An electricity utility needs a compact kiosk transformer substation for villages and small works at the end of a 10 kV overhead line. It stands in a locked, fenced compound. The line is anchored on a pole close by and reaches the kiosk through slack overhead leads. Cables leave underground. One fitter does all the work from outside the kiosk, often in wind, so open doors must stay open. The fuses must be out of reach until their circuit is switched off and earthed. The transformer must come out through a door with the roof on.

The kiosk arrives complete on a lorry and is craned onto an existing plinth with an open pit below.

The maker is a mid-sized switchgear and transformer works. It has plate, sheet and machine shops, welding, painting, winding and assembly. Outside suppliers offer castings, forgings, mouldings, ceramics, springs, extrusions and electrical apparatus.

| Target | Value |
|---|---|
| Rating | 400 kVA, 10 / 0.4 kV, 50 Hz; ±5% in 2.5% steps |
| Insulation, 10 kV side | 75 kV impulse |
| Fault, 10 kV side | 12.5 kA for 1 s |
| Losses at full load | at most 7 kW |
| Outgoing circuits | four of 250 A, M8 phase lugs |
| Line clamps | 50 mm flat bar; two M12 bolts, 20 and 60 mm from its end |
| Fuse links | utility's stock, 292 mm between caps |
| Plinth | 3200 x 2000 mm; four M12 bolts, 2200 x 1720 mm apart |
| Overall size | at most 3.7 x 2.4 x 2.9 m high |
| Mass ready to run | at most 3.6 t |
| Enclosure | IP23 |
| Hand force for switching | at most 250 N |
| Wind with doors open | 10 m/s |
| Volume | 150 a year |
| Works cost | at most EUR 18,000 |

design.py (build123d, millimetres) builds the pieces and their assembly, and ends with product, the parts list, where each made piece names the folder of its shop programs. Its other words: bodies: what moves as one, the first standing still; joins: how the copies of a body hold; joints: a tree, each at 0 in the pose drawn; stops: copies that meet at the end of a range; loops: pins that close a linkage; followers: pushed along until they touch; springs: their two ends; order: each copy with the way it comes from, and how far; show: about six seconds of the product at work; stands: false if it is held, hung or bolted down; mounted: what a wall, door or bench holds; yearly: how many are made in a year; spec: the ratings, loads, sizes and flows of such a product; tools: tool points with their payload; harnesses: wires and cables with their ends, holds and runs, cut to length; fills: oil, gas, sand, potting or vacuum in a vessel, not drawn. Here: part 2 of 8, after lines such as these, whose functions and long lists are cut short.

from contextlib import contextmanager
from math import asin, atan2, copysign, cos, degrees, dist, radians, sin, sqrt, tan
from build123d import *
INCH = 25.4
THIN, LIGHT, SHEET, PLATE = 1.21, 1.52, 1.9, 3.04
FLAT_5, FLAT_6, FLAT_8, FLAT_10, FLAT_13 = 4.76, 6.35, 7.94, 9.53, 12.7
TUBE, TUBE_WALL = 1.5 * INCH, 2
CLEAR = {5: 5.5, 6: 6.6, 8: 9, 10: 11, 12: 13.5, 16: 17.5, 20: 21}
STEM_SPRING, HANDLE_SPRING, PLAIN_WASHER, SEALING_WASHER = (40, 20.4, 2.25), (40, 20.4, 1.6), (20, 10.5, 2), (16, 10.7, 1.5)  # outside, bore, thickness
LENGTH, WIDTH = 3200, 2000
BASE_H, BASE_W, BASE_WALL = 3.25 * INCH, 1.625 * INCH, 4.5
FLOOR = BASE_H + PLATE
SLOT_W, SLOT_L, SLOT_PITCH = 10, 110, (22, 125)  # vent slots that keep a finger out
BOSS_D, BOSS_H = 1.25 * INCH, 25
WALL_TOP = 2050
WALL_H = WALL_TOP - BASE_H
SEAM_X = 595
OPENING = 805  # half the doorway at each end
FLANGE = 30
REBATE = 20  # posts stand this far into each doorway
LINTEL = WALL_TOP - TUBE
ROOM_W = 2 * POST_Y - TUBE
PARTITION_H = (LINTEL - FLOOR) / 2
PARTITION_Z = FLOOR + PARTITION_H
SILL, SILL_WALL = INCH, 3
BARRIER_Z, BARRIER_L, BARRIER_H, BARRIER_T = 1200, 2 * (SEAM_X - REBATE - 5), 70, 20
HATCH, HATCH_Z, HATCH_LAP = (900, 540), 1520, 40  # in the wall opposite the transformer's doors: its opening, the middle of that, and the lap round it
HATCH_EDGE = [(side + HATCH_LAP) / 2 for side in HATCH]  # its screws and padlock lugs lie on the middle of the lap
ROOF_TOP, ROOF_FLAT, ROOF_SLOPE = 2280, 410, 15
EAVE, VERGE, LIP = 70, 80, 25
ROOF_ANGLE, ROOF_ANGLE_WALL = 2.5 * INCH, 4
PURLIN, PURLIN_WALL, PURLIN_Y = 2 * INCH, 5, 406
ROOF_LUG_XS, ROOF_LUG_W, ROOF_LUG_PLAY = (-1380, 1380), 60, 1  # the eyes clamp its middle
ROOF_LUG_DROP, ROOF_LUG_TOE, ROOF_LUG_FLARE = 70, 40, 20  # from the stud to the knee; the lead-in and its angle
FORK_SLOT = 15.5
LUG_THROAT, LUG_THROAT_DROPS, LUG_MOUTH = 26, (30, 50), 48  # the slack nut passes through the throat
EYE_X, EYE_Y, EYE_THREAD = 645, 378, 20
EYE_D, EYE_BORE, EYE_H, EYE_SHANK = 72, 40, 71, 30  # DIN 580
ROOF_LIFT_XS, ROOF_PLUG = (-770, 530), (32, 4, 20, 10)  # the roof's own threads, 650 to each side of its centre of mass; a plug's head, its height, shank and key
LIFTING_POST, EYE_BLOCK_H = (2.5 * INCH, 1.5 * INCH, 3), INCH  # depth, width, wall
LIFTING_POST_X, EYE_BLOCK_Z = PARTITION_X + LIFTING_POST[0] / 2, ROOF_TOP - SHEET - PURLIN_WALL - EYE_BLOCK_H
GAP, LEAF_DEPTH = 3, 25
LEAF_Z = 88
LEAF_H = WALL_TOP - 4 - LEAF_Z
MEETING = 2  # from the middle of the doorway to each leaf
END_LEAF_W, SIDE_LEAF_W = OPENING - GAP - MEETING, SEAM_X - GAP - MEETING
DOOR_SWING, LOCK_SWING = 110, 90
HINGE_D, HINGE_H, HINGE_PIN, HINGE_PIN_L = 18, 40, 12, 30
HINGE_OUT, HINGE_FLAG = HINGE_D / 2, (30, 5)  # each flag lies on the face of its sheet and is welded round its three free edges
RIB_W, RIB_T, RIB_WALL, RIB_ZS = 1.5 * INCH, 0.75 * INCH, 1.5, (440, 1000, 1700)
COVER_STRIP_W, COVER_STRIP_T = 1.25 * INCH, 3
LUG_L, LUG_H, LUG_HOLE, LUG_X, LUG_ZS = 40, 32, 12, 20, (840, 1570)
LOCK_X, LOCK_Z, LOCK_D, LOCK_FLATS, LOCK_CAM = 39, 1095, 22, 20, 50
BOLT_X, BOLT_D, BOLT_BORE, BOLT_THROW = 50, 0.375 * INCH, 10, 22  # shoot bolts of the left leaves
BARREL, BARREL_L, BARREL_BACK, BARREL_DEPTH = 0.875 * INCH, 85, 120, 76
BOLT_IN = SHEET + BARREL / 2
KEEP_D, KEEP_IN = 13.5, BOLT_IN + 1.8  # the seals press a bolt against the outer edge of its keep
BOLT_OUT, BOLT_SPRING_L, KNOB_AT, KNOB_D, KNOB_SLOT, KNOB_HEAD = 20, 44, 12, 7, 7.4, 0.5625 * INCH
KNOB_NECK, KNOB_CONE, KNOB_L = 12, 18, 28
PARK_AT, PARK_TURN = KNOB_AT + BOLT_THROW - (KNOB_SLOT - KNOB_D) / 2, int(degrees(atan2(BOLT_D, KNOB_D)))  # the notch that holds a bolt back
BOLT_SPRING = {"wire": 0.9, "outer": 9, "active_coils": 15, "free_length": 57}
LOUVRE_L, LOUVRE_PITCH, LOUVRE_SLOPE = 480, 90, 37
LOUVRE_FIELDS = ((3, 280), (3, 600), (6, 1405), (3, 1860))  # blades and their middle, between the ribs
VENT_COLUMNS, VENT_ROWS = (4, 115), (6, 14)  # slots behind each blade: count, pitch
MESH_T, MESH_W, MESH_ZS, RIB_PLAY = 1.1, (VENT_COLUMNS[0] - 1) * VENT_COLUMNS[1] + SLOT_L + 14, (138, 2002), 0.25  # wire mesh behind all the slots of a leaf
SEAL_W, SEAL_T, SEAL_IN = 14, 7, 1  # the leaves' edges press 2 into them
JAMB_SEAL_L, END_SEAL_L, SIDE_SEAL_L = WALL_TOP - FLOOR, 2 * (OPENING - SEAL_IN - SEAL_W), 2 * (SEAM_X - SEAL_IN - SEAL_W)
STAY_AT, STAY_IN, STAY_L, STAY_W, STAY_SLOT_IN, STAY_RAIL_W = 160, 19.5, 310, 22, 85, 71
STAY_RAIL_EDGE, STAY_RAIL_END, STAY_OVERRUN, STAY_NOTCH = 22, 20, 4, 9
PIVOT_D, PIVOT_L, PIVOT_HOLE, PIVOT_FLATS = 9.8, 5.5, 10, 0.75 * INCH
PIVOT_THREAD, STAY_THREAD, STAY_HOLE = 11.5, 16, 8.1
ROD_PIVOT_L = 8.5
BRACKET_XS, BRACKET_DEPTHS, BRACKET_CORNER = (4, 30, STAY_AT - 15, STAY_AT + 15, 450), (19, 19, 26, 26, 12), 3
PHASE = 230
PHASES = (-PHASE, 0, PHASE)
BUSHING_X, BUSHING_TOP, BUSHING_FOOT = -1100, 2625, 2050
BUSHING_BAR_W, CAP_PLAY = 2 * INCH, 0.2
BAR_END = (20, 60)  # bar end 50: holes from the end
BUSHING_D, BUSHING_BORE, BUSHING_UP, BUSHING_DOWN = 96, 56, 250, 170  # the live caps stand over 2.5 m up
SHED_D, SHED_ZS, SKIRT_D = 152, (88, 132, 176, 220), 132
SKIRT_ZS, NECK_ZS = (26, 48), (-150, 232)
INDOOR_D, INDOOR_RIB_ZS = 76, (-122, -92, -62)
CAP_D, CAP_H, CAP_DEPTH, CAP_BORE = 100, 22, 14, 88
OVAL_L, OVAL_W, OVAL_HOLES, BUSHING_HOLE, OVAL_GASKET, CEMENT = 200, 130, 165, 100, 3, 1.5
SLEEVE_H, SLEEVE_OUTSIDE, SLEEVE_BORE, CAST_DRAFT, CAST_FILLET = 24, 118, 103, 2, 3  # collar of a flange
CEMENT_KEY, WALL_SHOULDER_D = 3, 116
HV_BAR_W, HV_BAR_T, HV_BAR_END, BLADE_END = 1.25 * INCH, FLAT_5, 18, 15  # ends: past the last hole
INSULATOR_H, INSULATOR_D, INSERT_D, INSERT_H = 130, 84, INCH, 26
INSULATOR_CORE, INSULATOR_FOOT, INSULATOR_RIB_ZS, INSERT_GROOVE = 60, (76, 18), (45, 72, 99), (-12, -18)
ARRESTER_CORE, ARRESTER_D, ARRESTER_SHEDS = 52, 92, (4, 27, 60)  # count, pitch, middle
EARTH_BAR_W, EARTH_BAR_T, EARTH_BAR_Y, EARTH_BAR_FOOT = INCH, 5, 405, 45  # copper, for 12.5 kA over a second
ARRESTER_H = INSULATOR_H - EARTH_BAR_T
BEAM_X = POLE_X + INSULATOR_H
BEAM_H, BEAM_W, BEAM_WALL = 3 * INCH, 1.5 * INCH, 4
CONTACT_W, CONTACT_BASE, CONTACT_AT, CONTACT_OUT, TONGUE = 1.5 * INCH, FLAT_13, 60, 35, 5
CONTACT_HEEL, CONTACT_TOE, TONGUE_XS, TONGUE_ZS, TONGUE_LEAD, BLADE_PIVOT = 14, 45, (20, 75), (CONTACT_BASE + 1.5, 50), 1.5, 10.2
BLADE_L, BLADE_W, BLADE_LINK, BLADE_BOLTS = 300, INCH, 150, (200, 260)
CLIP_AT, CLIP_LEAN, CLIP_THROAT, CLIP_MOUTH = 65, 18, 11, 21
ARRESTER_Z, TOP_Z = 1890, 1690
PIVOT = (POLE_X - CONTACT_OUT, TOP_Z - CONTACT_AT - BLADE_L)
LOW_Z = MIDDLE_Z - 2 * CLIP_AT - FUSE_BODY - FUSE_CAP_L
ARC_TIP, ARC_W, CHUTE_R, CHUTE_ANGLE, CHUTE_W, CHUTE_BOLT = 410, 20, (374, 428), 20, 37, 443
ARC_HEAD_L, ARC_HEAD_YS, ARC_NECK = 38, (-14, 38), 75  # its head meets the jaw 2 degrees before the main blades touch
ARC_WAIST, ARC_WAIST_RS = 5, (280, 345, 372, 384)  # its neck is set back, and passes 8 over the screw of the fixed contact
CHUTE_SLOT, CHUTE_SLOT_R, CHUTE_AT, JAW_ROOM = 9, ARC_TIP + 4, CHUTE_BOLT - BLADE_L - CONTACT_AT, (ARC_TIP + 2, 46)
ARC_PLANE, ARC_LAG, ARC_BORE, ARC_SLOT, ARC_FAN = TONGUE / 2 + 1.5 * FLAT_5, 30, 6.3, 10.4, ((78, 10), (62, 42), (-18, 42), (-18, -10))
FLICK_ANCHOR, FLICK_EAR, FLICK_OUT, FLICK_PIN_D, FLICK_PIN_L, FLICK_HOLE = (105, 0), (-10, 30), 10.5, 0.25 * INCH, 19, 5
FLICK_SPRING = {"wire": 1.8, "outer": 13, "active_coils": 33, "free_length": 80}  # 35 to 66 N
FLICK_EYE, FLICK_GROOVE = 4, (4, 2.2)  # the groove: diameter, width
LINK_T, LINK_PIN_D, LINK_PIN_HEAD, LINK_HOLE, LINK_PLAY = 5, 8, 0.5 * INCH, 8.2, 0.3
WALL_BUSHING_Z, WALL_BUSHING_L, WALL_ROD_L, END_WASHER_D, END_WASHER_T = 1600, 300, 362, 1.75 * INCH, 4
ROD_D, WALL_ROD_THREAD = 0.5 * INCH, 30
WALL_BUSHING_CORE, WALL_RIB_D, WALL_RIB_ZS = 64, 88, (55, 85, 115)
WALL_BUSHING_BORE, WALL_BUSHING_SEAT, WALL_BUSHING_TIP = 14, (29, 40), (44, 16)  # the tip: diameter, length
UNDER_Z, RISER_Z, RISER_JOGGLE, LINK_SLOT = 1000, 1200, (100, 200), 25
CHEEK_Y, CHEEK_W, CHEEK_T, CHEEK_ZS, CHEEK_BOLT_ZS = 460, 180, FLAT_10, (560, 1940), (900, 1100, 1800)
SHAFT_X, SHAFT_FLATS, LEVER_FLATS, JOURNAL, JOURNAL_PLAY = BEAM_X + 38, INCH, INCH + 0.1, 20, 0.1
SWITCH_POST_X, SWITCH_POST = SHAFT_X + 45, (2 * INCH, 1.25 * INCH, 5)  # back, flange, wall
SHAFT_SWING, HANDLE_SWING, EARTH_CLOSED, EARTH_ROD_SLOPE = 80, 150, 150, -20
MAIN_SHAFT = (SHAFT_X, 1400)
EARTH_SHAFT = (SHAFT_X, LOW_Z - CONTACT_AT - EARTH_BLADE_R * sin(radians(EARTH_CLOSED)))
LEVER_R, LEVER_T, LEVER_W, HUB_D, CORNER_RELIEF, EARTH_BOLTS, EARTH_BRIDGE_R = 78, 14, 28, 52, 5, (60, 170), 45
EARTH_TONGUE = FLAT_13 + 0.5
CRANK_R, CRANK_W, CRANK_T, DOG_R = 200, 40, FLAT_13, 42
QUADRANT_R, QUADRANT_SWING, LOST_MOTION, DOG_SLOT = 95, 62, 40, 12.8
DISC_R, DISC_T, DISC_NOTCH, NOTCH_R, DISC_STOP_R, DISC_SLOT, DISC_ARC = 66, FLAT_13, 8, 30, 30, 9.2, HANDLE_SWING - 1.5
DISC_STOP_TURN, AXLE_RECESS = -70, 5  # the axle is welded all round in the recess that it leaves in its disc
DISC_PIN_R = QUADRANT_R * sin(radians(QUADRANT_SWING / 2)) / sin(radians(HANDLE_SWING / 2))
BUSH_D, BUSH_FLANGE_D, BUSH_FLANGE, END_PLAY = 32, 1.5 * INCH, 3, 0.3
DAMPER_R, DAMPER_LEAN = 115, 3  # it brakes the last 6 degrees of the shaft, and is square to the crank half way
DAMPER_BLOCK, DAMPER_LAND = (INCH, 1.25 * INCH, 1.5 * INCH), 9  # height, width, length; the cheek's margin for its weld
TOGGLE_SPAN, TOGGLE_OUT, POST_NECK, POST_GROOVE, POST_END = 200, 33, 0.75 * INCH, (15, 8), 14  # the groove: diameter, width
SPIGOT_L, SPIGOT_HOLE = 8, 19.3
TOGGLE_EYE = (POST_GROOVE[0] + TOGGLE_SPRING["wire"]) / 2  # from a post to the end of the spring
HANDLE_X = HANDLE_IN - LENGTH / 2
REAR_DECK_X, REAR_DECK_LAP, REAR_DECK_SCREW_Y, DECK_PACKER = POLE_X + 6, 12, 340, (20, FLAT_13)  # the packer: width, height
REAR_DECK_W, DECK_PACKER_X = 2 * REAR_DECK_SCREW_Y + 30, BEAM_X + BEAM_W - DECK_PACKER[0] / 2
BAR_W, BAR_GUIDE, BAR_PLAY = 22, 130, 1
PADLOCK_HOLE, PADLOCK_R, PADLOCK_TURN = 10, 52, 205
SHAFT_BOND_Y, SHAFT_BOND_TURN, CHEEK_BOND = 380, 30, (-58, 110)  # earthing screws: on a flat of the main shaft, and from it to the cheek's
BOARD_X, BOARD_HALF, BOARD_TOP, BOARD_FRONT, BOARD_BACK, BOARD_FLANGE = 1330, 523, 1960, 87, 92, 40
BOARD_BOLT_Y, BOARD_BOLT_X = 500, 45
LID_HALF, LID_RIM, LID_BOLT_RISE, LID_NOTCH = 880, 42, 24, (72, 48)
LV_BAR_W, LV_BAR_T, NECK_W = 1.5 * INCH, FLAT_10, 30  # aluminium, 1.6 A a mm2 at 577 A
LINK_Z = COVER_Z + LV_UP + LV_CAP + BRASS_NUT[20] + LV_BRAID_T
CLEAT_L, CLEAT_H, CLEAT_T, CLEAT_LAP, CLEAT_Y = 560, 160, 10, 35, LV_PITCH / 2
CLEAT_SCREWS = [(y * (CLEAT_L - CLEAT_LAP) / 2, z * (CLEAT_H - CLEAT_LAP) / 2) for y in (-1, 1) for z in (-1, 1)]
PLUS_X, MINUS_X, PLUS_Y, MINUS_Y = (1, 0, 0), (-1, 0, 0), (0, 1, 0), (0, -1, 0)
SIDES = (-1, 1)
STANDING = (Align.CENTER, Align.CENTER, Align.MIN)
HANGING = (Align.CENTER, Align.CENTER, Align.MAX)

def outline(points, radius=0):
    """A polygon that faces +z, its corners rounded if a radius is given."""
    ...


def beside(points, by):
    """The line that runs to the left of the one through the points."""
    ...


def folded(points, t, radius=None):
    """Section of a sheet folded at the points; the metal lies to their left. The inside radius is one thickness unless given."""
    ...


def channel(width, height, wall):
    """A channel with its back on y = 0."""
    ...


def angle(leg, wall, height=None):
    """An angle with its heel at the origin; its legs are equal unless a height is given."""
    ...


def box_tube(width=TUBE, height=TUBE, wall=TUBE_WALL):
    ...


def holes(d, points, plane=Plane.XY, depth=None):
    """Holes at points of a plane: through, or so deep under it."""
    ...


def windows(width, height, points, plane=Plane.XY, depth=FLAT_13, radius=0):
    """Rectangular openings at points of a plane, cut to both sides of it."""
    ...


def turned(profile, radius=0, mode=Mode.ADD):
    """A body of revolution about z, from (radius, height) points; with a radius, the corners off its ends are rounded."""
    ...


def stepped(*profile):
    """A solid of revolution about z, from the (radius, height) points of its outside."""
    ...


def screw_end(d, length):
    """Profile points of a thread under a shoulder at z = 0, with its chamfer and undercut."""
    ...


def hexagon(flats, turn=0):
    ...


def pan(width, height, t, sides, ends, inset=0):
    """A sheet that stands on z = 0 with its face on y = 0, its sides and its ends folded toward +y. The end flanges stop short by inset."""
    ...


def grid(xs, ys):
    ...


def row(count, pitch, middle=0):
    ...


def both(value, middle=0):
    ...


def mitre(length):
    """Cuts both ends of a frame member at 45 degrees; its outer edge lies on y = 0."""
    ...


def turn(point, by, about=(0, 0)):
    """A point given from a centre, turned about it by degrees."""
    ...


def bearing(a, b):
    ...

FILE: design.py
def make_post():
    with BuildPart() as post:
        extrude(box_tube(), LINTEL - FLOOR)
    return post.part


def make_lifting_post():
    """It takes the pull of a roof eye down a partition to the base."""
    with BuildPart() as post:
        extrude(box_tube(*LIFTING_POST), EYE_BLOCK_Z - FLOOR)
    return post.part


def make_eye_block():
    """Head of a lifting post; the eye that is screwed into it also clamps the roof. Four more, under the purlins, take the eyes when the roof is lifted alone."""
    with BuildPart() as block:
        Box(*LIFTING_POST[:2], EYE_BLOCK_H, align=STANDING)
        Hole(EYE_THREAD / 2)
    return block.part


def make_top_rail():
    with BuildPart() as rail:
        extrude(Plane.YZ * box_tube(), LENGTH / 2 - FLANGE, both=True)
    return rail.part


def make_cross_rail():
    with BuildPart() as rail:
        extrude(Plane.XZ * box_tube(), ROOM_W / 2, both=True)
    return rail.part


def make_sill():
    with BuildPart() as sill:
        extrude(Plane.YZ * angle(SILL, SILL_WALL), OPENING - REBATE, both=True)
    return sill.part


HATCH_SCREWS = grid(row(4, HATCH_EDGE[0] / 1.5), both(HATCH_EDGE[1])) + grid(both(HATCH_EDGE[0]), both(HATCH_EDGE[1] / 3))


def make_wall_panel():
    z = HATCH_Z - BASE_H
    with BuildPart() as panel:
        pan(2 * SEAM_X, WALL_H, SHEET, FLANGE, FLANGE)
        windows(*HATCH, [(0, z)], Plane.XZ, radius=20)
        holes(CLEAR[6], [(x, z + dz) for x, dz in HATCH_SCREWS], Plane.XZ)
    return panel.part


def make_hatch_frame():
    """It is welded behind the opening, stiffens the wall and takes the hatch's screws."""
    with BuildPart() as frame:
        Box(HATCH[0] + 2 * HATCH_LAP, FLAT_6, HATCH[1] + 2 * HATCH_LAP, align=(Align.CENTER, Align.MIN, Align.CENTER))
        windows(*HATCH, [(0, 0)], Plane.XZ, radius=20)
        holes(6, HATCH_SCREWS, Plane.XZ)
    return frame.part


def make_hatch():
    """Two lugs on the wall pass through its slots: they carry it while its screws are undone, and take the padlocks. Its lap is bedded in mastic."""
    with BuildPart() as hatch:
        Box(HATCH[0] + 2 * HATCH_LAP, SHEET, HATCH[1] + 2 * HATCH_LAP, align=(Align.CENTER, Align.MAX, Align.CENTER))
        holes(CLEAR[6], HATCH_SCREWS, Plane.XZ)
        windows(FLAT_5 + 2, LUG_H + 2, grid(both(HATCH_EDGE[0]), [0]), Plane.XZ)
    return hatch.part


def make_corner_panel():
    """One sheet gives the end third of a long wall, the corner and the door jamb. The corner is the z axis."""
    wall, jamb, z, relief = LENGTH / 2 - SEAM_X, WIDTH / 2 - OPENING, WALL_H / 2, 2 * SHEET
    with BuildPart() as panel:
        extrude(folded([(-wall, FLANGE), (-wall, 0), (0, 0), (0, 2 * relief)], SHEET), z - relief, both=True)
        extrude(folded([(0, 2 * relief), (0, jamb), (-FLANGE, jamb)], SHEET), z, both=True)
        extrude(Plane.YZ.offset(relief - wall) * folded([(FLANGE, z), (0, z), (0, -z), (FLANGE, -z)], SHEET), wall - 2 * relief)
    return panel.part


def make_lower_partition():
    with BuildPart() as partition:
        pan(ROOM_W, PARTITION_H, SHEET, FLANGE, FLANGE)
    return partition.part


def make_hv_partition():
    z = WALL_BUSHING_Z - PARTITION_Z
    with BuildPart() as partition:
        pan(ROOM_W, PARTITION_H, SHEET, FLANGE, FLANGE)
        holes(BUSHING_HOLE, grid(PHASES, [z]), Plane.XZ)
        holes(CLEAR[10], grid(PHASES, [*both(OVAL_HOLES / 2, z), RISER_Z - PARTITION_Z]), Plane.XZ)
    return partition.part


def make_lv_partition():
    z = LINK_Z + LV_BAR_T / 2 - PARTITION_Z
    with BuildPart() as partition:
        pan(ROOM_W, PARTITION_H, SHEET, FLANGE, FLANGE)
        windows(CLEAT_L - 2 * CLEAT_LAP, CLEAT_H - 2 * CLEAT_LAP, [(CLEAT_Y, z)], Plane.XZ, radius=10)  # one window: no steel between the phases
        holes(CLEAR[8], [(CLEAT_Y + dy, z + dz) for dy, dz in CLEAT_SCREWS], Plane.XZ)
        holes(CLEAR[10], grid(both(BOARD_BOLT_Y), [BOARD_TOP + LID_BOLT_RISE - PARTITION_Z]), Plane.XZ)
    return partition.part


def make_barrier_hook():
    y = BARRIER_T / 2 + 2 * PLATE
    with BuildPart() as hook:
        extrude(Plane.YZ * folded([(-y, FLANGE), (-y, -PLATE), (y, -PLATE), (y, FLANGE)], PLATE), FLANGE / 2, both=True)
    return hook.part


def make_barrier():
    with BuildPart() as barrier:
        Box(BARRIER_L, BARRIER_T, BARRIER_H, align=STANDING)
    return barrier.part


# ---------------------------------------------------------------- roof; its sheets, ribs and gables have z = 0 at its top


def roof_drop(y):
    return -(abs(y) - ROOF_FLAT) * tan(radians(ROOF_SLOPE))


def roof_line():
    y = WIDTH / 2 + EAVE
    return [(y, roof_drop(y) - LIP), (y, roof_drop(y)), (ROOF_FLAT, 0), (-ROOF_FLAT, 0), (-y, roof_drop(y)), (-y, roof_drop(y) - LIP)]


def under_roof(half, foot):
    """The outline that fills the roof's section, from a height up."""
    z = roof_drop(half) - SHEET / cos(radians(ROOF_SLOPE))
    return outline([(-half, foot - ROOF_TOP), (half, foot - ROOF_TOP), (half, z), *beside(roof_line(), SHEET)[2:4], (-half, z)])


def roof_member(length):
    with BuildPart() as member:
        extrude(Plane.YZ * angle(ROOF_ANGLE, ROOF_ANGLE_WALL), length / 2, both=True)
        mitre(length)
        holes(KEEP_D, [(-BOLT_X, KEEP_IN)])  # keeps the upper shoot bolt
    return member.part


def make_roof_side():
    return roof_member(LENGTH)


def make_roof_end():
    return roof_member(WIDTH)


def fork(reach, plane, mouth, width):
    """Cuts a slot that ends round a bolt at the plane's origin, and flares toward the origin of the mouth's plane below."""
    with BuildSketch() as slot:
        with Locations((0, -reach / 2)):
            SlotCenterToCenter(reach, FORK_SLOT, rotation=90)
    extrude(plane * slot.sketch, INCH, both=True, mode=Mode.SUBTRACT)
    extrude(mouth * outline([*grid(both(width / 2), [0]), (0, width / 2)]), FLAT_13, both=True, mode=Mode.SUBTRACT)


def make_roof_lug():
    """Its toe finds the top rail and a stud as the roof comes down; the stud's nut then clamps it. The origin is the foot of that stud."""
    top, knee = TUBE / 2 + ROOF_ANGLE_WALL, (ROOF_LUG_PLAY, -ROOF_LUG_DROP)
    toe = turn((0, -ROOF_LUG_TOE), ROOF_LUG_FLARE, knee)
    throat = [(FORK_SLOT / 2, -LUG_THROAT_DROPS[0]), (LUG_THROAT / 2, -LUG_THROAT_DROPS[1]), (LUG_THROAT / 2, -ROOF_LUG_DROP - ROOF_LUG_TOE)]
    with BuildPart() as lug:
        extrude(Plane.YZ * folded([(-TUBE, top), (ROOF_LUG_PLAY, top), knee, toe], FLAT_5), ROOF_LUG_W / 2, both=True)
        fork(ROOF_LUG_DROP + ROOF_LUG_TOE, Plane.XZ, Pos(0, *toe) * Rot(X=90 + ROOF_LUG_FLARE), LUG_MOUTH)
        extrude(Plane.XZ * outline([*throat, *[(-x, z) for x, z in throat[::-1]]]), INCH, both=True, mode=Mode.SUBTRACT)
    return lug.part


def make_gable():
    with BuildPart() as gable:
        extrude(Plane.XZ * under_roof(WIDTH / 2, WALL_TOP + ROOF_ANGLE), -SHEET)
    return gable.part


def make_roof_rib():
    """Carries the purlins and closes the room over a partition."""
    half, foot = WIDTH / 2 - ROOF_ANGLE_WALL, WALL_TOP + ROOF_ANGLE_WALL
    z = foot - ROOF_TOP
    with BuildPart() as rib:
        extrude(Plane.YZ * under_roof(half, foot + FLANGE), PLATE)
        extrude(Plane.XZ * folded([(0, z + FLANGE), (0, z), (FLANGE, z)], PLATE), half, both=True)
        windows(PURLIN, 2 * (PURLIN + SHEET), grid(both(PURLIN_Y - PURLIN / 2), [0]), Plane.YZ)
    return rib.part


PURLIN_HOLE_XS = [s * x for x in (EYE_X, *ROOF_LIFT_XS) for s in SIDES]  # turned round, a purlin serves the other side


def make_purlin():
    with BuildPart() as purlin:
        extrude(Plane.YZ * Rot(Z=180) * angle(PURLIN, PURLIN_WALL), LENGTH / 2 - SHEET, both=True)
        holes(CLEAR[EYE_THREAD], grid(PURLIN_HOLE_XS, [EYE_Y - PURLIN_Y]))
    return purlin.part


def make_middle_roof_sheet():
    with BuildPart() as sheet:
        extrude(Plane.YZ * folded(roof_line(), SHEET), SEAM_X, both=True)
        holes(CLEAR[EYE_THREAD], grid(ROOF_LIFT_XS[1:], both(EYE_Y)))
    return sheet.part


def make_lv_roof_sheet():
    """It runs from its seam at x = 0 to the verge, where each of its three faces has a lip."""
    length, notch = LENGTH / 2 + VERGE - SEAM_X, 4
    corners = [Vector(length, y, z) for y, z in roof_line()[1:-1]]
    with BuildPart() as sheet:
        extrude(Plane.YZ * folded(roof_line(), SHEET), length - 2 * SHEET)
        for a, b in zip(corners, corners[1:]):
            extrude(Plane(a, x_dir=PLUS_X, z_dir=b - a).offset(notch) * folded([(0, -LIP), (0, 0), (-LIP, 0)], SHEET), (b - a).length - 2 * notch)
        holes(CLEAR[EYE_THREAD], grid([EYE_X - SEAM_X], both(EYE_Y)))
    return sheet.part


def bushing_holes(x):
    holes(BUSHING_HOLE, grid([x], PHASES))
    holes(CLEAR[10], grid(both(OVAL_HOLES / 2, x), PHASES))


def make_hv_roof_sheet():
    with BuildPart() as sheet:
        add(make_lv_roof_sheet())
        bushing_holes(-BUSHING_X - SEAM_X)
        holes(CLEAR[EYE_THREAD], grid([-ROOF_LIFT_XS[0] - SEAM_X], both(EYE_Y)))
    return sheet.part


def make_bushing_plate():
    with BuildPart() as plate:
        Box(OVAL_L + 40, 2 * (PURLIN_Y - PURLIN), FLAT_5, align=HANGING)
        bushing_holes(0)
    return plate.part


def make_eye_bolt():
    """DIN 580 M20."""
    r, collar = EYE_THREAD / 2, EYE_BORE / 2
    with BuildPart() as eye:
        with Locations(Location((0, 0, EYE_H - EYE_D / 2), (90, 0, 0))):
            Torus((EYE_D + EYE_BORE) / 4, (EYE_D - EYE_BORE) / 4)
        split(bisect_by=Plane.XY)
        stepped((r - 1, -EYE_SHANK), (r, 1 - EYE_SHANK), (r, 0), (collar, 0), (collar, 6.5), (4.5, 14))
    return eye.part


def make_roof_plug():
    head, height, length, key = ROOF_PLUG
    with BuildPart() as blank:
        shank(EYE_THREAD, length)
        stepped((head / 2, 0), (head / 2, height / 2), (head / 2 - height, height))
        extrude(Plane.XY.offset(height) * hexagon(key), -2 * height, mode=Mode.SUBTRACT)
    return blank.part


# ---------------------------------------------------------------- bushings through the roof and the partition


def shed(z, core, rim):
    """Profile points of one shed that lies about the height z."""
    return [(core / 2, z - 9), (rim / 2, z - 7), (rim / 2, z + 3), (core / 2, z + 14)]


def ribs(zs, core, rim):
    """Profile points of the low ribs of an indoor insulator."""
    return [point for z in zs for point in ((core / 2, z - 9), (rim / 2, z - 4), (rim / 2, z + 4), (core / 2, z + 9))]


def flange_seat(shoulder):
    """Profile points of the barrel under a shoulder, with the groove that keys it into the cement of its flange."""
    r, z = BUSHING_D / 2, shoulder - SLEEVE_H / 2
    return [(r, z - 2 * CEMENT_KEY), (r - CEMENT_KEY, z), (r, z + 2 * CEMENT_KEY), (r, shoulder)]


def make_roof_bushing():
    r, neck = BUSHING_D / 2, CAP_BORE / 2 - CEMENT
    skirt = [*flange_seat(SKIRT_ZS[0]), *grid([SKIRT_D / 2], SKIRT_ZS), (r, SKIRT_ZS[1] + 10)]
    sheds = [point for z in SHED_ZS for point in shed(z, BUSHING_D, SHED_D)]
    ribbed = [(INDOOR_D / 2, INDOOR_RIB_ZS[0] - 20), *ribs(INDOOR_RIB_ZS, INDOOR_D, BUSHING_D - 2), (INDOOR_D / 2, INDOOR_RIB_ZS[-1] + 20)]
    indoor = [(neck, -BUSHING_DOWN), (neck, NECK_ZS[0]), *ribbed, (r, -30)]
    with BuildPart() as bushing:
        turned([(BUSHING_BORE / 2, -BUSHING_DOWN), *indoor, *skirt, *sheds[:-1], (neck, NECK_ZS[1]), (neck, BUSHING_UP), (BUSHING_BORE / 2, BUSHING_UP)], 3.5)
    return bushing.part


def make_bushing_cap():
    """The bar is welded all round into the upper cap, which keeps the rain out, and slides in the lower one as it warms."""
    with BuildPart() as cap:
        turned([(0, 0), (CAP_BORE / 2, 0), (CAP_BORE / 2, -CAP_DEPTH), (CAP_D / 2, -CAP_DEPTH), (CAP_D / 2, CAP_H - CAP_DEPTH), (0, CAP_H - CAP_DEPTH)])
        chamfer(cap.edges().filter_by(GeomType.CIRCLE).sort_by(Axis.Z)[-1], 2)
        windows(FLAT_6 + CAP_PLAY, BUSHING_BAR_W + CAP_PLAY, [(0, 0)])
    return cap.part


def make_bushing_bar():
    """It ends 140 over the dropper, and a braid joins the two, so that nothing stiff meets it as the roof comes down."""
    length = BUSHING_TOP - BUSHING_FOOT
    with BuildPart() as bar:
        Box(FLAT_6, BUSHING_BAR_W, length, align=STANDING)
        holes(CLEAR[12], [(0, BAR_END[0]), *[(0, length - z) for z in BAR_END]], Plane.YZ)
    return bar.part


def oval(thickness, bore, hole):
    with BuildPart() as plate:
        with BuildSketch():
            SlotOverall(OVAL_L, OVAL_W)
        extrude(amount=thickness)
        Hole(bore / 2)
        holes(hole, grid(both(OVAL_HOLES / 2), [0]))
    return plate.part


def flange_collar():
    """Adds the collar of a flange, with its draft and the fillet at its root."""
    lean, inner, outer = tan(radians(CAST_DRAFT)), SLEEVE_BORE / 2, SLEEVE_OUTSIDE / 2
    root = (outer + lean * (SLEEVE_H - FLAT_10), FLAT_10)
    with BuildSketch() as section:
        add(outline([(inner, FLAT_10), (inner + lean * (SLEEVE_H - FLAT_10), SLEEVE_H), (outer, SLEEVE_H), root, (OVAL_W / 2 - 1, FLAT_10), (outer, FLAT_5)]))
        fillet(section.vertices().sort_by_distance((*root, 0))[0], CAST_FILLET)
    revolve(Plane.XZ * section.sketch, Axis.Z)


def make_bushing_flange():
    """The porcelain's shoulder sits on its collar, and cement fills the 3.5 between them."""
    with BuildPart() as flange:
        add(oval(FLAT_10, SLEEVE_BORE, CLEAR[10]))
        flange_collar()
    return flange.part


def make_flange_gasket():
    """A washer in each of its two holes lets the bolts squeeze it by a third."""
    return oval(OVAL_GASKET, BUSHING_HOLE, PLAIN_WASHER[0] + 0.5)


def make_wall_bushing():
    r, end, (seat, cone), (tip_d, tip_l) = WALL_BUSHING_CORE / 2, WALL_BUSHING_L / 2, WALL_BUSHING_SEAT, WALL_BUSHING_TIP
    half = [(r, cone), *ribs(WALL_RIB_ZS, WALL_BUSHING_CORE, WALL_RIB_D), (r, end - tip_l), (tip_d / 2, end), (WALL_BUSHING_BORE / 2, end)]
    shoulder = SLEEVE_H - FLAT_10 / 2
    with BuildPart() as bushing:
        turned([*[(r, -z) for r, z in half[::-1]], (BUSHING_D / 2, -seat), *flange_seat(shoulder), *grid([WALL_SHOULDER_D / 2], (shoulder, seat)), *half], 3)
    return bushing.part


def rod(d, length):
    """A rod from z = 0 down, chamfered for the nuts at both ends."""
    with BuildPart() as bar:
        Cylinder(d / 2, length, align=HANGING)
        chamfer(bar.edges().filter_by(GeomType.CIRCLE), 0.6)
    return bar.part


def conductor(ends, lower, upper):
    """A bright rod whose ends are turned down for M12 over the lengths given."""
    (foot, top), r = ends, ROD_D / 2
    with BuildPart() as bar:
        stepped((4.5, foot), (6, foot + 1.5), (6, foot + lower), (r, foot + lower + 1), (r, top - upper - 1), (6, top - upper), (6, top - 1.5), (4.5, top))
    return bar.part


def make_wall_bushing_rod():
    return conductor((-WALL_ROD_L, 0), WALL_ROD_THREAD + 4, WALL_ROD_THREAD + 4)


def ring(outside, bore, height):
    with BuildPart() as washer:
        Cylinder(outside / 2, height, align=STANDING)
        Hole(bore / 2)
    return washer.part


def make_end_washer():
    with BuildPart() as washer:
        Cylinder(END_WASHER_D / 2, END_WASHER_T, align=STANDING)
        Hole(12.5 / 2)
    return washer.part


# ---------------------------------------------------------------- doors; a leaf has its face on y = 0 and its foot on z = 0

LOUVRE_ZS = [z for count, middle in LOUVRE_FIELDS for z in row(count, LOUVRE_PITCH, middle)]


def make_louvre_blade():
    """A hood with folded ends over a field of slots: 0.32 m2 let the air in and 0.48 out. It hangs from its upper edge, which is the x axis."""
    x, length, lean, web = LOUVRE_L / 2, (LOUVRE_PITCH - THIN) / cos(radians(LOUVRE_SLOPE)), tan(radians(LOUVRE_SLOPE)), 6 * THIN
    high, low = -web / lean, web * lean - length
    with BuildPart() as blade:
        Box(LOUVRE_L - 4 * THIN, THIN, length, align=(Align.CENTER, Align.MAX, Align.MAX))
        extrude(Plane.XY.offset(low) * folded([(-x, web), (-x, -THIN), (x, -THIN), (x, web)], THIN), high - low)
        for face in (-x, x - THIN):
            extrude(Plane.YZ.offset(face) * outline([(web, high), (web, low), turn((0, THIN - LOUVRE_PITCH), LOUVRE_SLOPE)]), THIN)
    return blade.part


def lock_hole(x, foot=LEAF_Z):
    with BuildSketch() as hole:
        Circle(LOCK_D / 2 + 0.2)
        Rectangle(LOCK_D + 1, LOCK_FLATS + 0.2, mode=Mode.INTERSECT)
    extrude(Plane.XZ * Pos(x, LOCK_Z - foot) * hole.sketch, -SHEET, mode=Mode.SUBTRACT)


def leaf(width, locks, vented):
    with BuildPart() as door:
        pan(width, LEAF_H, SHEET, LEAF_DEPTH, LEAF_DEPTH)
        if locks:
            lock_hole(LOCK_X - MEETING - width / 2)
        else:
            holes(BOLT_BORE, [(width / 2 + MEETING - BOLT_X, BOLT_IN)])
        if vented:
            rows = [z for middle in LOUVRE_ZS for z in row(*VENT_ROWS, middle - LEAF_Z)]
            windows(SLOT_L, SLOT_W, grid(row(*VENT_COLUMNS), rows), Plane.XZ, SHEET)
    return door.part


def make_left_leaf():
    return leaf(END_LEAF_W, locks=False, vented=False)


def make_right_leaf():
    return leaf(END_LEAF_W, locks=True, vented=False)


def make_left_louvred_leaf():
    return leaf(SIDE_LEAF_W, locks=False, vented=True)


def make_right_louvred_leaf():
    return leaf(SIDE_LEAF_W, locks=True, vented=True)


def make_vent_mesh():
    """It keeps sticks and wires from the live bars. It is spot-welded inside the leaf, and the ribs are welded on through it. Drawn as a plain sheet"""
    with BuildPart() as mesh:
        Box(MESH_W, MESH_T, MESH_ZS[1] - MESH_ZS[0], align=(Align.CENTER, Align.MIN, Align.MIN))
    return mesh.part


def leaf_rib(width, play=SHEET):
    with BuildPart() as rib:
        extrude(Plane.YZ * box_tube(RIB_T, RIB_W, RIB_WALL), width / 2 - SHEET - play, both=True)
    return rib.part


def make_long_rib():
    return leaf_rib(END_LEAF_W)


def make_short_rib():
    return leaf_rib(SIDE_LEAF_W, RIB_PLAY)


def make_cover_strip():
    with BuildPart() as strip:
        Box(COVER_STRIP_W, COVER_STRIP_T, LEAF_H, align=(Align.CENTER, Align.MAX, Align.MIN))
    return strip.part


def make_padlock_lug():
    with BuildPart() as lug:
        with BuildSketch(Plane.YZ) as side:
            Rectangle(LUG_L, LUG_H, align=(Align.MAX, Align.CENTER))
            fillet(side.vertices().group_by(Axis.X)[0], 8)
        extrude(amount=FLAT_5 / 2, both=True)
        holes(LUG_HOLE, [(LUG_H / 2 - LUG_L, 0)], Plane.YZ)
    return lug.part


def hinge_flag(way, z):
    """Adds the flag of a hinge half, toward +x or -x."""
    with Locations((way * HINGE_FLAG[0] / 2, HINGE_OUT - HINGE_FLAG[1] / 2, z)):
        Box(*HINGE_FLAG, HINGE_H - 4)


def hinge_pin(side):
    with BuildPart() as pin:
        Cylinder(HINGE_D / 2, HINGE_H, align=HANGING)
        Cylinder(HINGE_PIN / 2 - 0.15, HINGE_PIN_L, align=STANDING)
        ends = pin.edges().filter_by(GeomType.CIRCLE).sort_by(Axis.Z)
        chamfer([ends[0], ends[-1]], 1.5)
        hinge_flag(side, -HINGE_H / 2)
    return pin.part


def make_left_hinge_pin():
    return hinge_pin(-1)


def make_right_hinge_pin():
    return hinge_pin(1)


def hinge_socket(side):
    with BuildPart() as socket:
        Cylinder(HINGE_D / 2, HINGE_H, align=STANDING)
        chamfer(socket.edges().sort_by(Axis.Z)[-1], 1.5)
        hinge_flag(-side, HINGE_H / 2)
        Cylinder(HINGE_PIN / 2, HINGE_PIN_L + 3, align=STANDING, mode=Mode.SUBTRACT)
    return socket.part


def make_left_hinge_socket():
    return hinge_socket(-1)


def make_right_hinge_socket():
    return hinge_socket(1)


def make_bolt_barrel():
    """Its mouth is at z = 0. The ends of the slot stop the knob; turned into the notch, it holds the bolt back."""
    with BuildPart() as barrel:
        Box(BARREL, BARREL, BARREL_L, align=HANGING)
        holes(BOLT_BORE, [(0, 0)], depth=BARREL_DEPTH)
        with BuildSketch(Plane.XZ):
            with Locations((0, -KNOB_AT - BOLT_THROW / 2)):
                SlotOverall(BOLT_THROW + KNOB_D, KNOB_SLOT, rotation=90)
        extrude(amount=-BARREL, mode=Mode.SUBTRACT)
        with Locations((0, 0, -PARK_AT)):
            Box(BARREL, BARREL, KNOB_SLOT, align=(Align.MIN, Align.MIN, Align.CENTER), mode=Mode.SUBTRACT)
    return barrel.part


def make_shoot_bolt():
    with BuildPart() as bolt:
        Cylinder(BOLT_D / 2, BARREL_BACK + BOLT_OUT, align=STANDING)
        chamfer(bolt.edges().sort_by(Axis.Z)[-1], 2)
        Cylinder(BOLT_D / 2, BARREL_DEPTH - BOLT_SPRING_L, align=HANGING)
        holes(5, [(0, -KNOB_AT)], Plane.XZ)
    return bolt.part


def make_bolt_knob():
    with BuildPart() as knob:
        stepped(*screw_end(5, 8), (KNOB_D / 2, 0), (KNOB_D / 2, KNOB_NECK), (KNOB_HEAD / 2, KNOB_CONE), (KNOB_HEAD / 2, KNOB_L - 2), (KNOB_HEAD / 2 - 2, KNOB_L))
    return knob.part


def coil_spring(spring, length):
    return ring(spring["outer"], spring["outer"] - 2 * spring["wire"], length)


def make_bolt_spring():
    return coil_spring(BOLT_SPRING, BOLT_SPRING_L)


def stay_ends(swing):
    """The stay's pivot on the leaf and its sliding screw, from the hinge, when the leaf is open by so many degrees."""
    (along, inward), slot = turn((STAY_AT, STAY_IN + HINGE_OUT), -swing), STAY_SLOT_IN + HINGE_OUT
    return (along, inward), (along + sqrt(STAY_L**2 - (slot - inward) ** 2), slot)


STAY_SLOT = (stay_ends(DOOR_SWING)[1][0], stay_ends(0)[1][0] + STAY_OVERRUN)


def make_stay_rail():
    """Wind on the open leaf pushes the stay's screw into the notch; the arm is drawn out of it by hand. Turned over, it serves the other leaf."""
    travel, width, lean = STAY_SLOT[1] - STAY_SLOT[0], PIVOT_HOLE + 0.3, bearing(*stay_ends(DOOR_SWING))
    with BuildPart() as rail:
        with BuildSketch():
            with Locations((0, STAY_RAIL_EDGE - STAY_RAIL_W / 2)):
                RectangleRounded(round(travel) + 2 * STAY_RAIL_END, STAY_RAIL_W, 5)
            SlotOverall(travel + PIVOT_D, width, mode=Mode.SUBTRACT)
            with Locations(turn((STAY_NOTCH / 2, 0), lean, ((width - PIVOT_D - travel) / 2, 0))):
                SlotCenterToCenter(STAY_NOTCH, width, rotation=lean, mode=Mode.SUBTRACT)
        extrude(amount=FLAT_5 / 2, both=True)
    return rail.part


def link(length, width, thickness, first, second):
    """A flat link along x about z = 0, with a hole at each end."""
    with BuildPart() as bar:
        with BuildSketch():
            with Locations((length / 2, 0)):
                SlotCenterToCenter(length, width)
        extrude(amount=thickness / 2, both=True)
        holes(first, [(0, 0)])
        holes(second, [(length, 0)])
    return bar.part


def make_stay_arm():
    return link(STAY_L, STAY_W - 2, FLAT_5, PIVOT_HOLE, STAY_HOLE)


def make_stay_bracket():
    """It is welded on edge along the leaf's top, from the hinge at x = 0, and takes the stay's pivot."""
    heel, tail = BRACKET_XS[0], BRACKET_XS[-1]
    with BuildPart() as bracket:
        extrude(outline([(heel + BRACKET_CORNER, 0), (heel, BRACKET_CORNER), *zip(BRACKET_XS, BRACKET_DEPTHS), (tail, 0)]), FLAT_13 / 2, both=True)
        holes(8, [(STAY_AT, STAY_IN - SHEET)])
    return bracket.part

def shoulder_screw(length, shoulder=PIVOT_L):
    """z = 0 is the shoulder that seats. Where it has no locking nut, its thread is set with locking compound."""
    with BuildPart() as screw:
        stepped(*screw_end(8, length), (PIVOT_D / 2, 0), (PIVOT_D / 2, shoulder))
        extrude(Plane.XY.offset(shoulder) * hexagon(PIVOT_FLATS), 5)
    return screw.part


def make_rod_screw():
    return shoulder_screw(PIVOT_THREAD, ROD_PIVOT_L)


def make_pivot_screw():
    return shoulder_screw(PIVOT_THREAD)


def make_stay_screw():
    return shoulder_screw(STAY_THREAD)


def seal(length):
    with BuildPart() as strip:
        Box(length, SEAL_T, SEAL_W, align=(Align.CENTER, Align.MAX, Align.CENTER))
    return strip.part


def make_jamb_seal():
    return seal(JAMB_SEAL_L)


def make_end_seal():
    return seal(END_SEAL_L)


def make_side_seal():
    return seal(SIDE_SEAL_L)


def make_lock_barrel():
    with BuildPart() as barrel:
        Cylinder(LOCK_D / 2, LEAF_DEPTH, align=HANGING)
        Box(LOCK_D, LOCK_FLATS, LEAF_DEPTH, align=HANGING, mode=Mode.INTERSECT)
        turned([(0, 0), (14, 0), (14, 4), (11, 9), (0, 9)])
        Hole(6)
        holes(16, [(0, 0)], Plane.XY.offset(9), 4)
    return barrel.part


def make_lock_plug():
    with BuildPart() as plug:
        turned([(0, -LEAF_DEPTH - 0.1), (5.9, -LEAF_DEPTH - 0.1), (5.9, 5.1), (7.9, 5.1), (7.9, 10), (0, 10)])
        windows(2, 9, [(0, 0)], Plane.XY.offset(10), 8)
        with Locations((0, 0, -LEAF_DEPTH)):
            Box(8, 8, 3.1, align=HANGING)
    return plug.part


def make_lock_cam():
    with BuildPart() as cam:
        with BuildSketch():
            with Locations((LOCK_CAM / 2 - 5, 0)):
                RectangleRounded(LOCK_CAM + 10, 20, 2)
            Rectangle(8, 8, mode=Mode.SUBTRACT)
        extrude(amount=3)
        for s in SIDES:  # ramps that draw the leaf onto its seal
            extrude(Plane.YZ.offset(12) * outline([(2 * s, 0), (10 * s, 0), (10 * s, 2.7)]), LOCK_CAM, mode=Mode.SUBTRACT)
    return cam.part


def make_lock_nut():
    with BuildPart() as nut:
        extrude(hexagon(27), 5)
        Hole(LOCK_D / 2)
    return nut.part


# ---------------------------------------------------------------- high-voltage gear; what swings is drawn flat about its pivot


def drive(shaft, slope, side):
    """A handle's axle and the length of its rod, for a quadrant that points up (1) or down (-1) at mid stroke."""
    offset = side * QUADRANT_R * cos(radians(QUADRANT_SWING / 2)) - DISC_PIN_R * cos(radians(HANDLE_SWING / 2))
    length = (turn((0, offset), slope, shaft)[0] - HANDLE_X) / cos(radians(slope))
    return turn((-length, offset), slope, shaft), length


MAIN_AXLE, MAIN_ROD_L = drive(MAIN_SHAFT, 0, 1)
EARTH_AXLE, EARTH_ROD_L = drive(EARTH_SHAFT, EARTH_ROD_SLOPE, -1)
AXLE_SPAN = MAIN_AXLE[1] - EARTH_AXLE[1]
BAR_GUIDES, NOTCH_LEAN = (BAR_GUIDE, AXLE_SPAN - BAR_GUIDE), (180 - HANDLE_SWING + EARTH_ROD_SLOPE) / 2
BAR_X, BAR_SEAT = turn((DISC_R - DISC_NOTCH + BAR_W / 2, 0), 90 + NOTCH_LEAN)  # beside the line of the axles, so that one disc serves both handles
HANDLE_STOPS = [turn((DISC_STOP_R, 0), DISC_STOP_TURN, (0, AXLE_SPAN)), turn((DISC_STOP_R, 0), DISC_STOP_TURN + EARTH_ROD_SLOPE)]
MAIN_MID, EARTH_MID = 90, 270 + EARTH_ROD_SLOPE  # the cranks at dead centre
MAIN_CRANK, EARTH_CRANK = MAIN_MID - SHAFT_SWING / 2, EARTH_MID + SHAFT_SWING / 2
MAIN_QUADRANT, EARTH_QUADRANT = MAIN_MID - QUADRANT_SWING / 2, EARTH_MID + QUADRANT_SWING / 2
HANDLE_UP, DISC_TURN = 180 - HANDLE_SWING / 2, 90 - HANDLE_SWING / 2
PADLOCKS = [turn((PADLOCK_R, 0), PADLOCK_TURN, (0, AXLE_SPAN)), turn((PADLOCK_R, 0), PADLOCK_TURN + EARTH_ROD_SLOPE)]
LEVER_PIN, BLADE_PIN = turn((LEVER_R, 0), MAIN_CRANK, MAIN_SHAFT), turn((BLADE_LINK, 0), 90, PIVOT)
POLE_LINK_L = dist(LEVER_PIN, BLADE_PIN)
FLICK_PINS = (FLICK_ANCHOR, (BLADE_BOLTS[0] + FLICK_EAR[0], FLICK_EAR[1]))
FLICK_L = dist(*FLICK_PINS) + 2 * FLICK_EYE
TOGGLES = ((MAIN_SHAFT, MAIN_MID), (EARTH_SHAFT, EARTH_MID))
STROKE_ENDS = [(shaft, mid + s * SHAFT_SWING / 2, s) for shaft, mid in TOGGLES for s in SIDES]  # where a crank comes to rest, and the side of its damper
ANCHORS = [turn((-TOGGLE_SPAN, 0), mid, shaft) for shaft, mid in TOGGLES]
CHEEK_BONDS = [turn(CHEEK_BOND, 0, MAIN_SHAFT)]
TOGGLE_L = dist(ANCHORS[0], turn((CRANK_R, 0), MAIN_CRANK, MAIN_SHAFT)) + 2 * TOGGLE_EYE


def make_switch_post():
    with BuildPart() as post:
        extrude(channel(*SWITCH_POST), LINTEL - FLOOR)
        holes(CLEAR[10], [(0, z - FLOOR) for z in CHEEK_BOLT_ZS], Plane.XZ)
    return post.part


def make_switch_packer():
    """The switch goes over its posts with room to spare, and this strip, picked to suit, then fills the gap on one side."""
    with BuildPart() as packer:
        with Locations((0, 0, CHEEK_BOLT_ZS[0] - BAR_END[0])):
            Box(SWITCH_POST[0], PLATE, CHEEK_BOLT_ZS[-1] - CHEEK_BOLT_ZS[0] + 2 * BAR_END[0], align=(Align.CENTER, Align.MAX, Align.MIN))
        holes(CLEAR[10], grid([0], CHEEK_BOLT_ZS), Plane.XZ)
    return packer.part


def on_cheek(points):
    return [(x - SHAFT_X, z - CHEEK_ZS[0]) for x, z in points]


def make_switch_cheek():
    reach, back = DAMPER_R + DAMPER_BLOCK[1] / 2 + DAMPER_LAND, CRANK_W / 2 + DAMPER_BLOCK[2] - 1
    with BuildPart() as cheek:
        with BuildSketch():
            RectangleRounded(CHEEK_W, CHEEK_ZS[1] - CHEEK_ZS[0], 12, align=(Align.CENTER, Align.MIN))
            for shaft, by, s in STROKE_ENDS:  # an ear under each damper block
                add(outline(on_cheek([turn(corner, by, shaft) for corner in ((0, 0), (reach, 0), (reach, s * back), (0, s * back))]), 5))
        extrude(amount=CHEEK_T / 2, both=True)
        holes(BUSH_D, on_cheek([MAIN_SHAFT, EARTH_SHAFT]))
        holes(SPIGOT_HOLE, on_cheek(ANCHORS))
        holes(8, on_cheek(CHEEK_BONDS))
        holes(CLEAR[10], on_cheek(grid([SWITCH_POST_X], CHEEK_BOLT_ZS)))
    return cheek.part


def make_switch_beam():
    with BuildPart() as beam:
        extrude(channel(BEAM_H, BEAM_W, BEAM_WALL), CHEEK_Y, both=True)
        holes(CLEAR[10], grid([0], [*PHASES, -EARTH_BAR_Y]), Plane.XZ)
        holes(6, grid(both(REAR_DECK_SCREW_Y), [DECK_PACKER_X - BEAM_X]), Plane.ZY.offset(BEAM_H / 2), BEAM_WALL)
    return beam.part


def copper_bar(start, end, hole):
    """An earthing bar along y on z = 0, with a hole at each pole."""
    with BuildPart() as bar:
        with Locations((0, (start + end) / 2)):
            Box(EARTH_BAR_W, end - start, EARTH_BAR_T, align=STANDING)
        holes(hole, grid([0], PHASES))
    return bar.part


ARRESTER_BAR_YS, EARTH_BRIDGE_YS = (-PHASE - ARRESTER_CORE / 2, EARTH_BAR_Y - EARTH_BAR_W / 2), both(PHASE + BLADE_END)
EARTH_BAR_LINE = [(-EARTH_BAR_FOOT - HV_BAR_END, 0), (0, 0), (0, ARRESTER_Z + EARTH_BAR_W / 2 - FLOOR - BOSS_H)]


def make_arrester_bar():
    """The three arresters stand on it."""
    return copper_bar(*ARRESTER_BAR_YS, CLEAR[10])


def make_earth_bridge():
    """Star point of the earthing switch, across its three levers."""
    return copper_bar(*EARTH_BRIDGE_YS, CLEAR[8])


def make_earth_bar():
    """From the arresters down the switch frame to the earthing boss on the floor, on which its foot lies."""
    with BuildPart() as bar:
        formed_bar(EARTH_BAR_LINE, EARTH_BAR_W, EARTH_BAR_T)
        holes(CLEAR[12], [(0, -EARTH_BAR_FOOT)])
        holes(CLEAR[10], [(0, LOW_Z - FLOOR - BOSS_H)], Plane.XZ)
    return bar.part


def make_post_insulator():
    seat, top, r, (foot_d, foot_h) = INSERT_D / 2 + CEMENT, INSULATOR_H, INSULATOR_CORE / 2, INSULATOR_FOOT
    with BuildPart() as insulator:
        turned([(0, 0), (foot_d / 2, 0), (foot_d / 2, foot_h), (r, foot_h + foot_d / 2 - r), *ribs(INSULATOR_RIB_ZS, INSULATOR_CORE, INSULATOR_D), (r, top), (0, top)], 3)
        holes(2 * seat, [(0, 0)], Plane.XY.offset(top), INSERT_H)
        holes(2 * seat, [(0, 0)], Plane.YX, INSERT_H)
    return insulator.part


def make_insulator_insert():
    """Tapped M10; the groove keys it into the cement."""
    r, (upper, lower) = INSERT_D / 2, INSERT_GROOVE
    with BuildPart() as insert:
        turned([(5, 0), (r, 0), (r, upper), (r - 2, upper), (r - 2, lower), (r, lower), (r, -INSERT_H), (5, -INSERT_H)])
    return insert.part


def make_surge_arrester():
    sheds = [point for z in row(*ARRESTER_SHEDS) for point in shed(z, ARRESTER_CORE, ARRESTER_D)]
    with BuildPart() as arrester:
        turned([(0, 0), (ARRESTER_CORE / 2, 0), *sheds, (ARRESTER_CORE / 2, ARRESTER_H), (0, ARRESTER_H)])
        holes(10, [(0, 0)], Plane.XY.offset(ARRESTER_H), INSERT_H)
        holes(10, [(0, 0)], Plane.YX, INSERT_H)
    return arrester.part


def pointed(span, thickness):
    """Section of a tongue along x, with a lead-in at its far end."""
    (root, tip), y = span, thickness / 2
    return outline([(root, -y), (tip - TONGUE_LEAD, -y), (tip, TONGUE_LEAD - y), (tip, y - TONGUE_LEAD), (tip - TONGUE_LEAD, y), (root, y)])


def contact(under, tongue, tail, pivot=False):
    """A cast foot with a tongue toward +x. z = 0 is the insulator's head; a bar of thickness under lies between them."""
    with BuildPart() as block:
        extrude(pointed(TONGUE_XS, tongue), TONGUE_ZS[1])
        extrude(Plane.ZY * pointed((CONTACT_BASE, TONGUE_ZS[1]), tongue), TONGUE_XS[1], both=True, mode=Mode.INTERSECT)
        with Locations((CONTACT_TOE, 0, under)):
            Box(CONTACT_AT, CONTACT_W, TONGUE_ZS[0] - under, align=(Align.MIN, Align.CENTER, Align.MIN), mode=Mode.SUBTRACT)
            Box(tail + CONTACT_HEEL + CONTACT_TOE, CONTACT_W, CONTACT_BASE - under, align=(Align.MAX, Align.CENTER, Align.MIN))
        holes(CLEAR[10], [(0, 0)])
        holes(8, [(-tail, 0)])
        if pivot:
            holes(BLADE_PIVOT, [(CONTACT_AT, CONTACT_OUT)], Plane.XZ)
    return block.part


def make_fixed_contact():
    return contact(HV_BAR_T, TONGUE, CHUTE_AT)


def make_hinge_contact():
    return contact(0, TONGUE, CLIP_AT, pivot=True)


def make_earth_contact():
    return contact(HV_BAR_T, EARTH_TONGUE, CLIP_AT)


def flat_bar(start, end, width, thickness):
    """Adds a bar with round ends that lies along x about z = 0."""
    with BuildSketch() as bar:
        with Locations(((start + end) / 2, 0)):
            SlotOverall(end - start, width)
    extrude(bar.sketch, thickness / 2, both=True)


def make_switch_blade():
    with BuildPart() as blade:
        flat_bar(-BLADE_END, BLADE_L + BLADE_END, BLADE_W, FLAT_5)
        holes(BLADE_PIVOT, [(0, 0)])
        holes(LINK_HOLE, [(BLADE_LINK, 0)])
        holes(FLICK_HOLE, [FLICK_ANCHOR])
        holes(CLEAR[6], grid(BLADE_BOLTS, [0]))
    return blade.part


def make_blade_spacer():
    with BuildPart() as spacer:
        flat_bar(BLADE_BOLTS[0] - ARC_W / 2, BLADE_BOLTS[1] + ARC_W / 2, ARC_W, FLAT_5)
        holes(CLEAR[6], grid(BLADE_BOLTS, [0]))
    return spacer.part


def make_arcing_blade():
    """It makes first and breaks last: its jaw holds it back until the end of its slot pulls it free, and its spring flicks it through the chute in 40 ms."""
    tip, (lead, trail) = ARC_TIP - BLADE_BOLTS[0], ARC_HEAD_YS
    edge = [(r - BLADE_BOLTS[0], y) for r, y in zip(ARC_WAIST_RS, (-ARC_W / 2, ARC_WAIST - ARC_W / 2, ARC_WAIST - ARC_W / 2, lead))]
    head = [*edge, (tip, lead), (tip, trail), (tip - ARC_HEAD_L, trail), (tip - ARC_NECK, ARC_WAIST + ARC_W / 2)]
    with BuildPart() as blade:
        with BuildSketch():
            add(outline([*head, *ARC_FAN], 8))
            with BuildLine(mode=Mode.PRIVATE):
                lag = CenterArc((0, 0), BLADE_BOLTS[1] - BLADE_BOLTS[0], 0, ARC_LAG)
            SlotArc(lag, ARC_SLOT, mode=Mode.SUBTRACT)  # for the head of the outer screw
        extrude(amount=FLAT_5 / 2, both=True)
        Hole(ARC_BORE / 2)
        holes(FLICK_HOLE, [FLICK_EAR])
    return blade.part


def groove(d, width, z):
    """Cuts the groove that takes a spring's hook."""
    turned([(d / 2, z - width / 2), (d, z - width / 2), (d, z + width / 2), (d / 2, z + width / 2)], mode=Mode.SUBTRACT)


def make_flick_pin():
    """The near groove serves on the arcing blade, the far one on the main blade."""
    r, spigot = FLICK_PIN_D / 2, FLICK_HOLE / 2 - 0.1
    with BuildPart() as pin:
        stepped((spigot, -FLAT_5), (spigot, 0), (r, 0), (r, FLICK_PIN_L - 0.5), (r - 0.5, FLICK_PIN_L))
        for z in (FLICK_OUT, FLICK_OUT + FLAT_5):
            groove(*FLICK_GROOVE, z)
    return pin.part


def hooked_spring(wire, length, eye, post):
    with BuildPart() as spring:
        add(coil_spring(wire, length))
        holes(post, [(0, eye), (0, length - eye)], Plane.XZ)
    return spring.part


def make_flick_spring():
    return hooked_spring(FLICK_SPRING, FLICK_L, FLICK_EYE, FLICK_PIN_D)
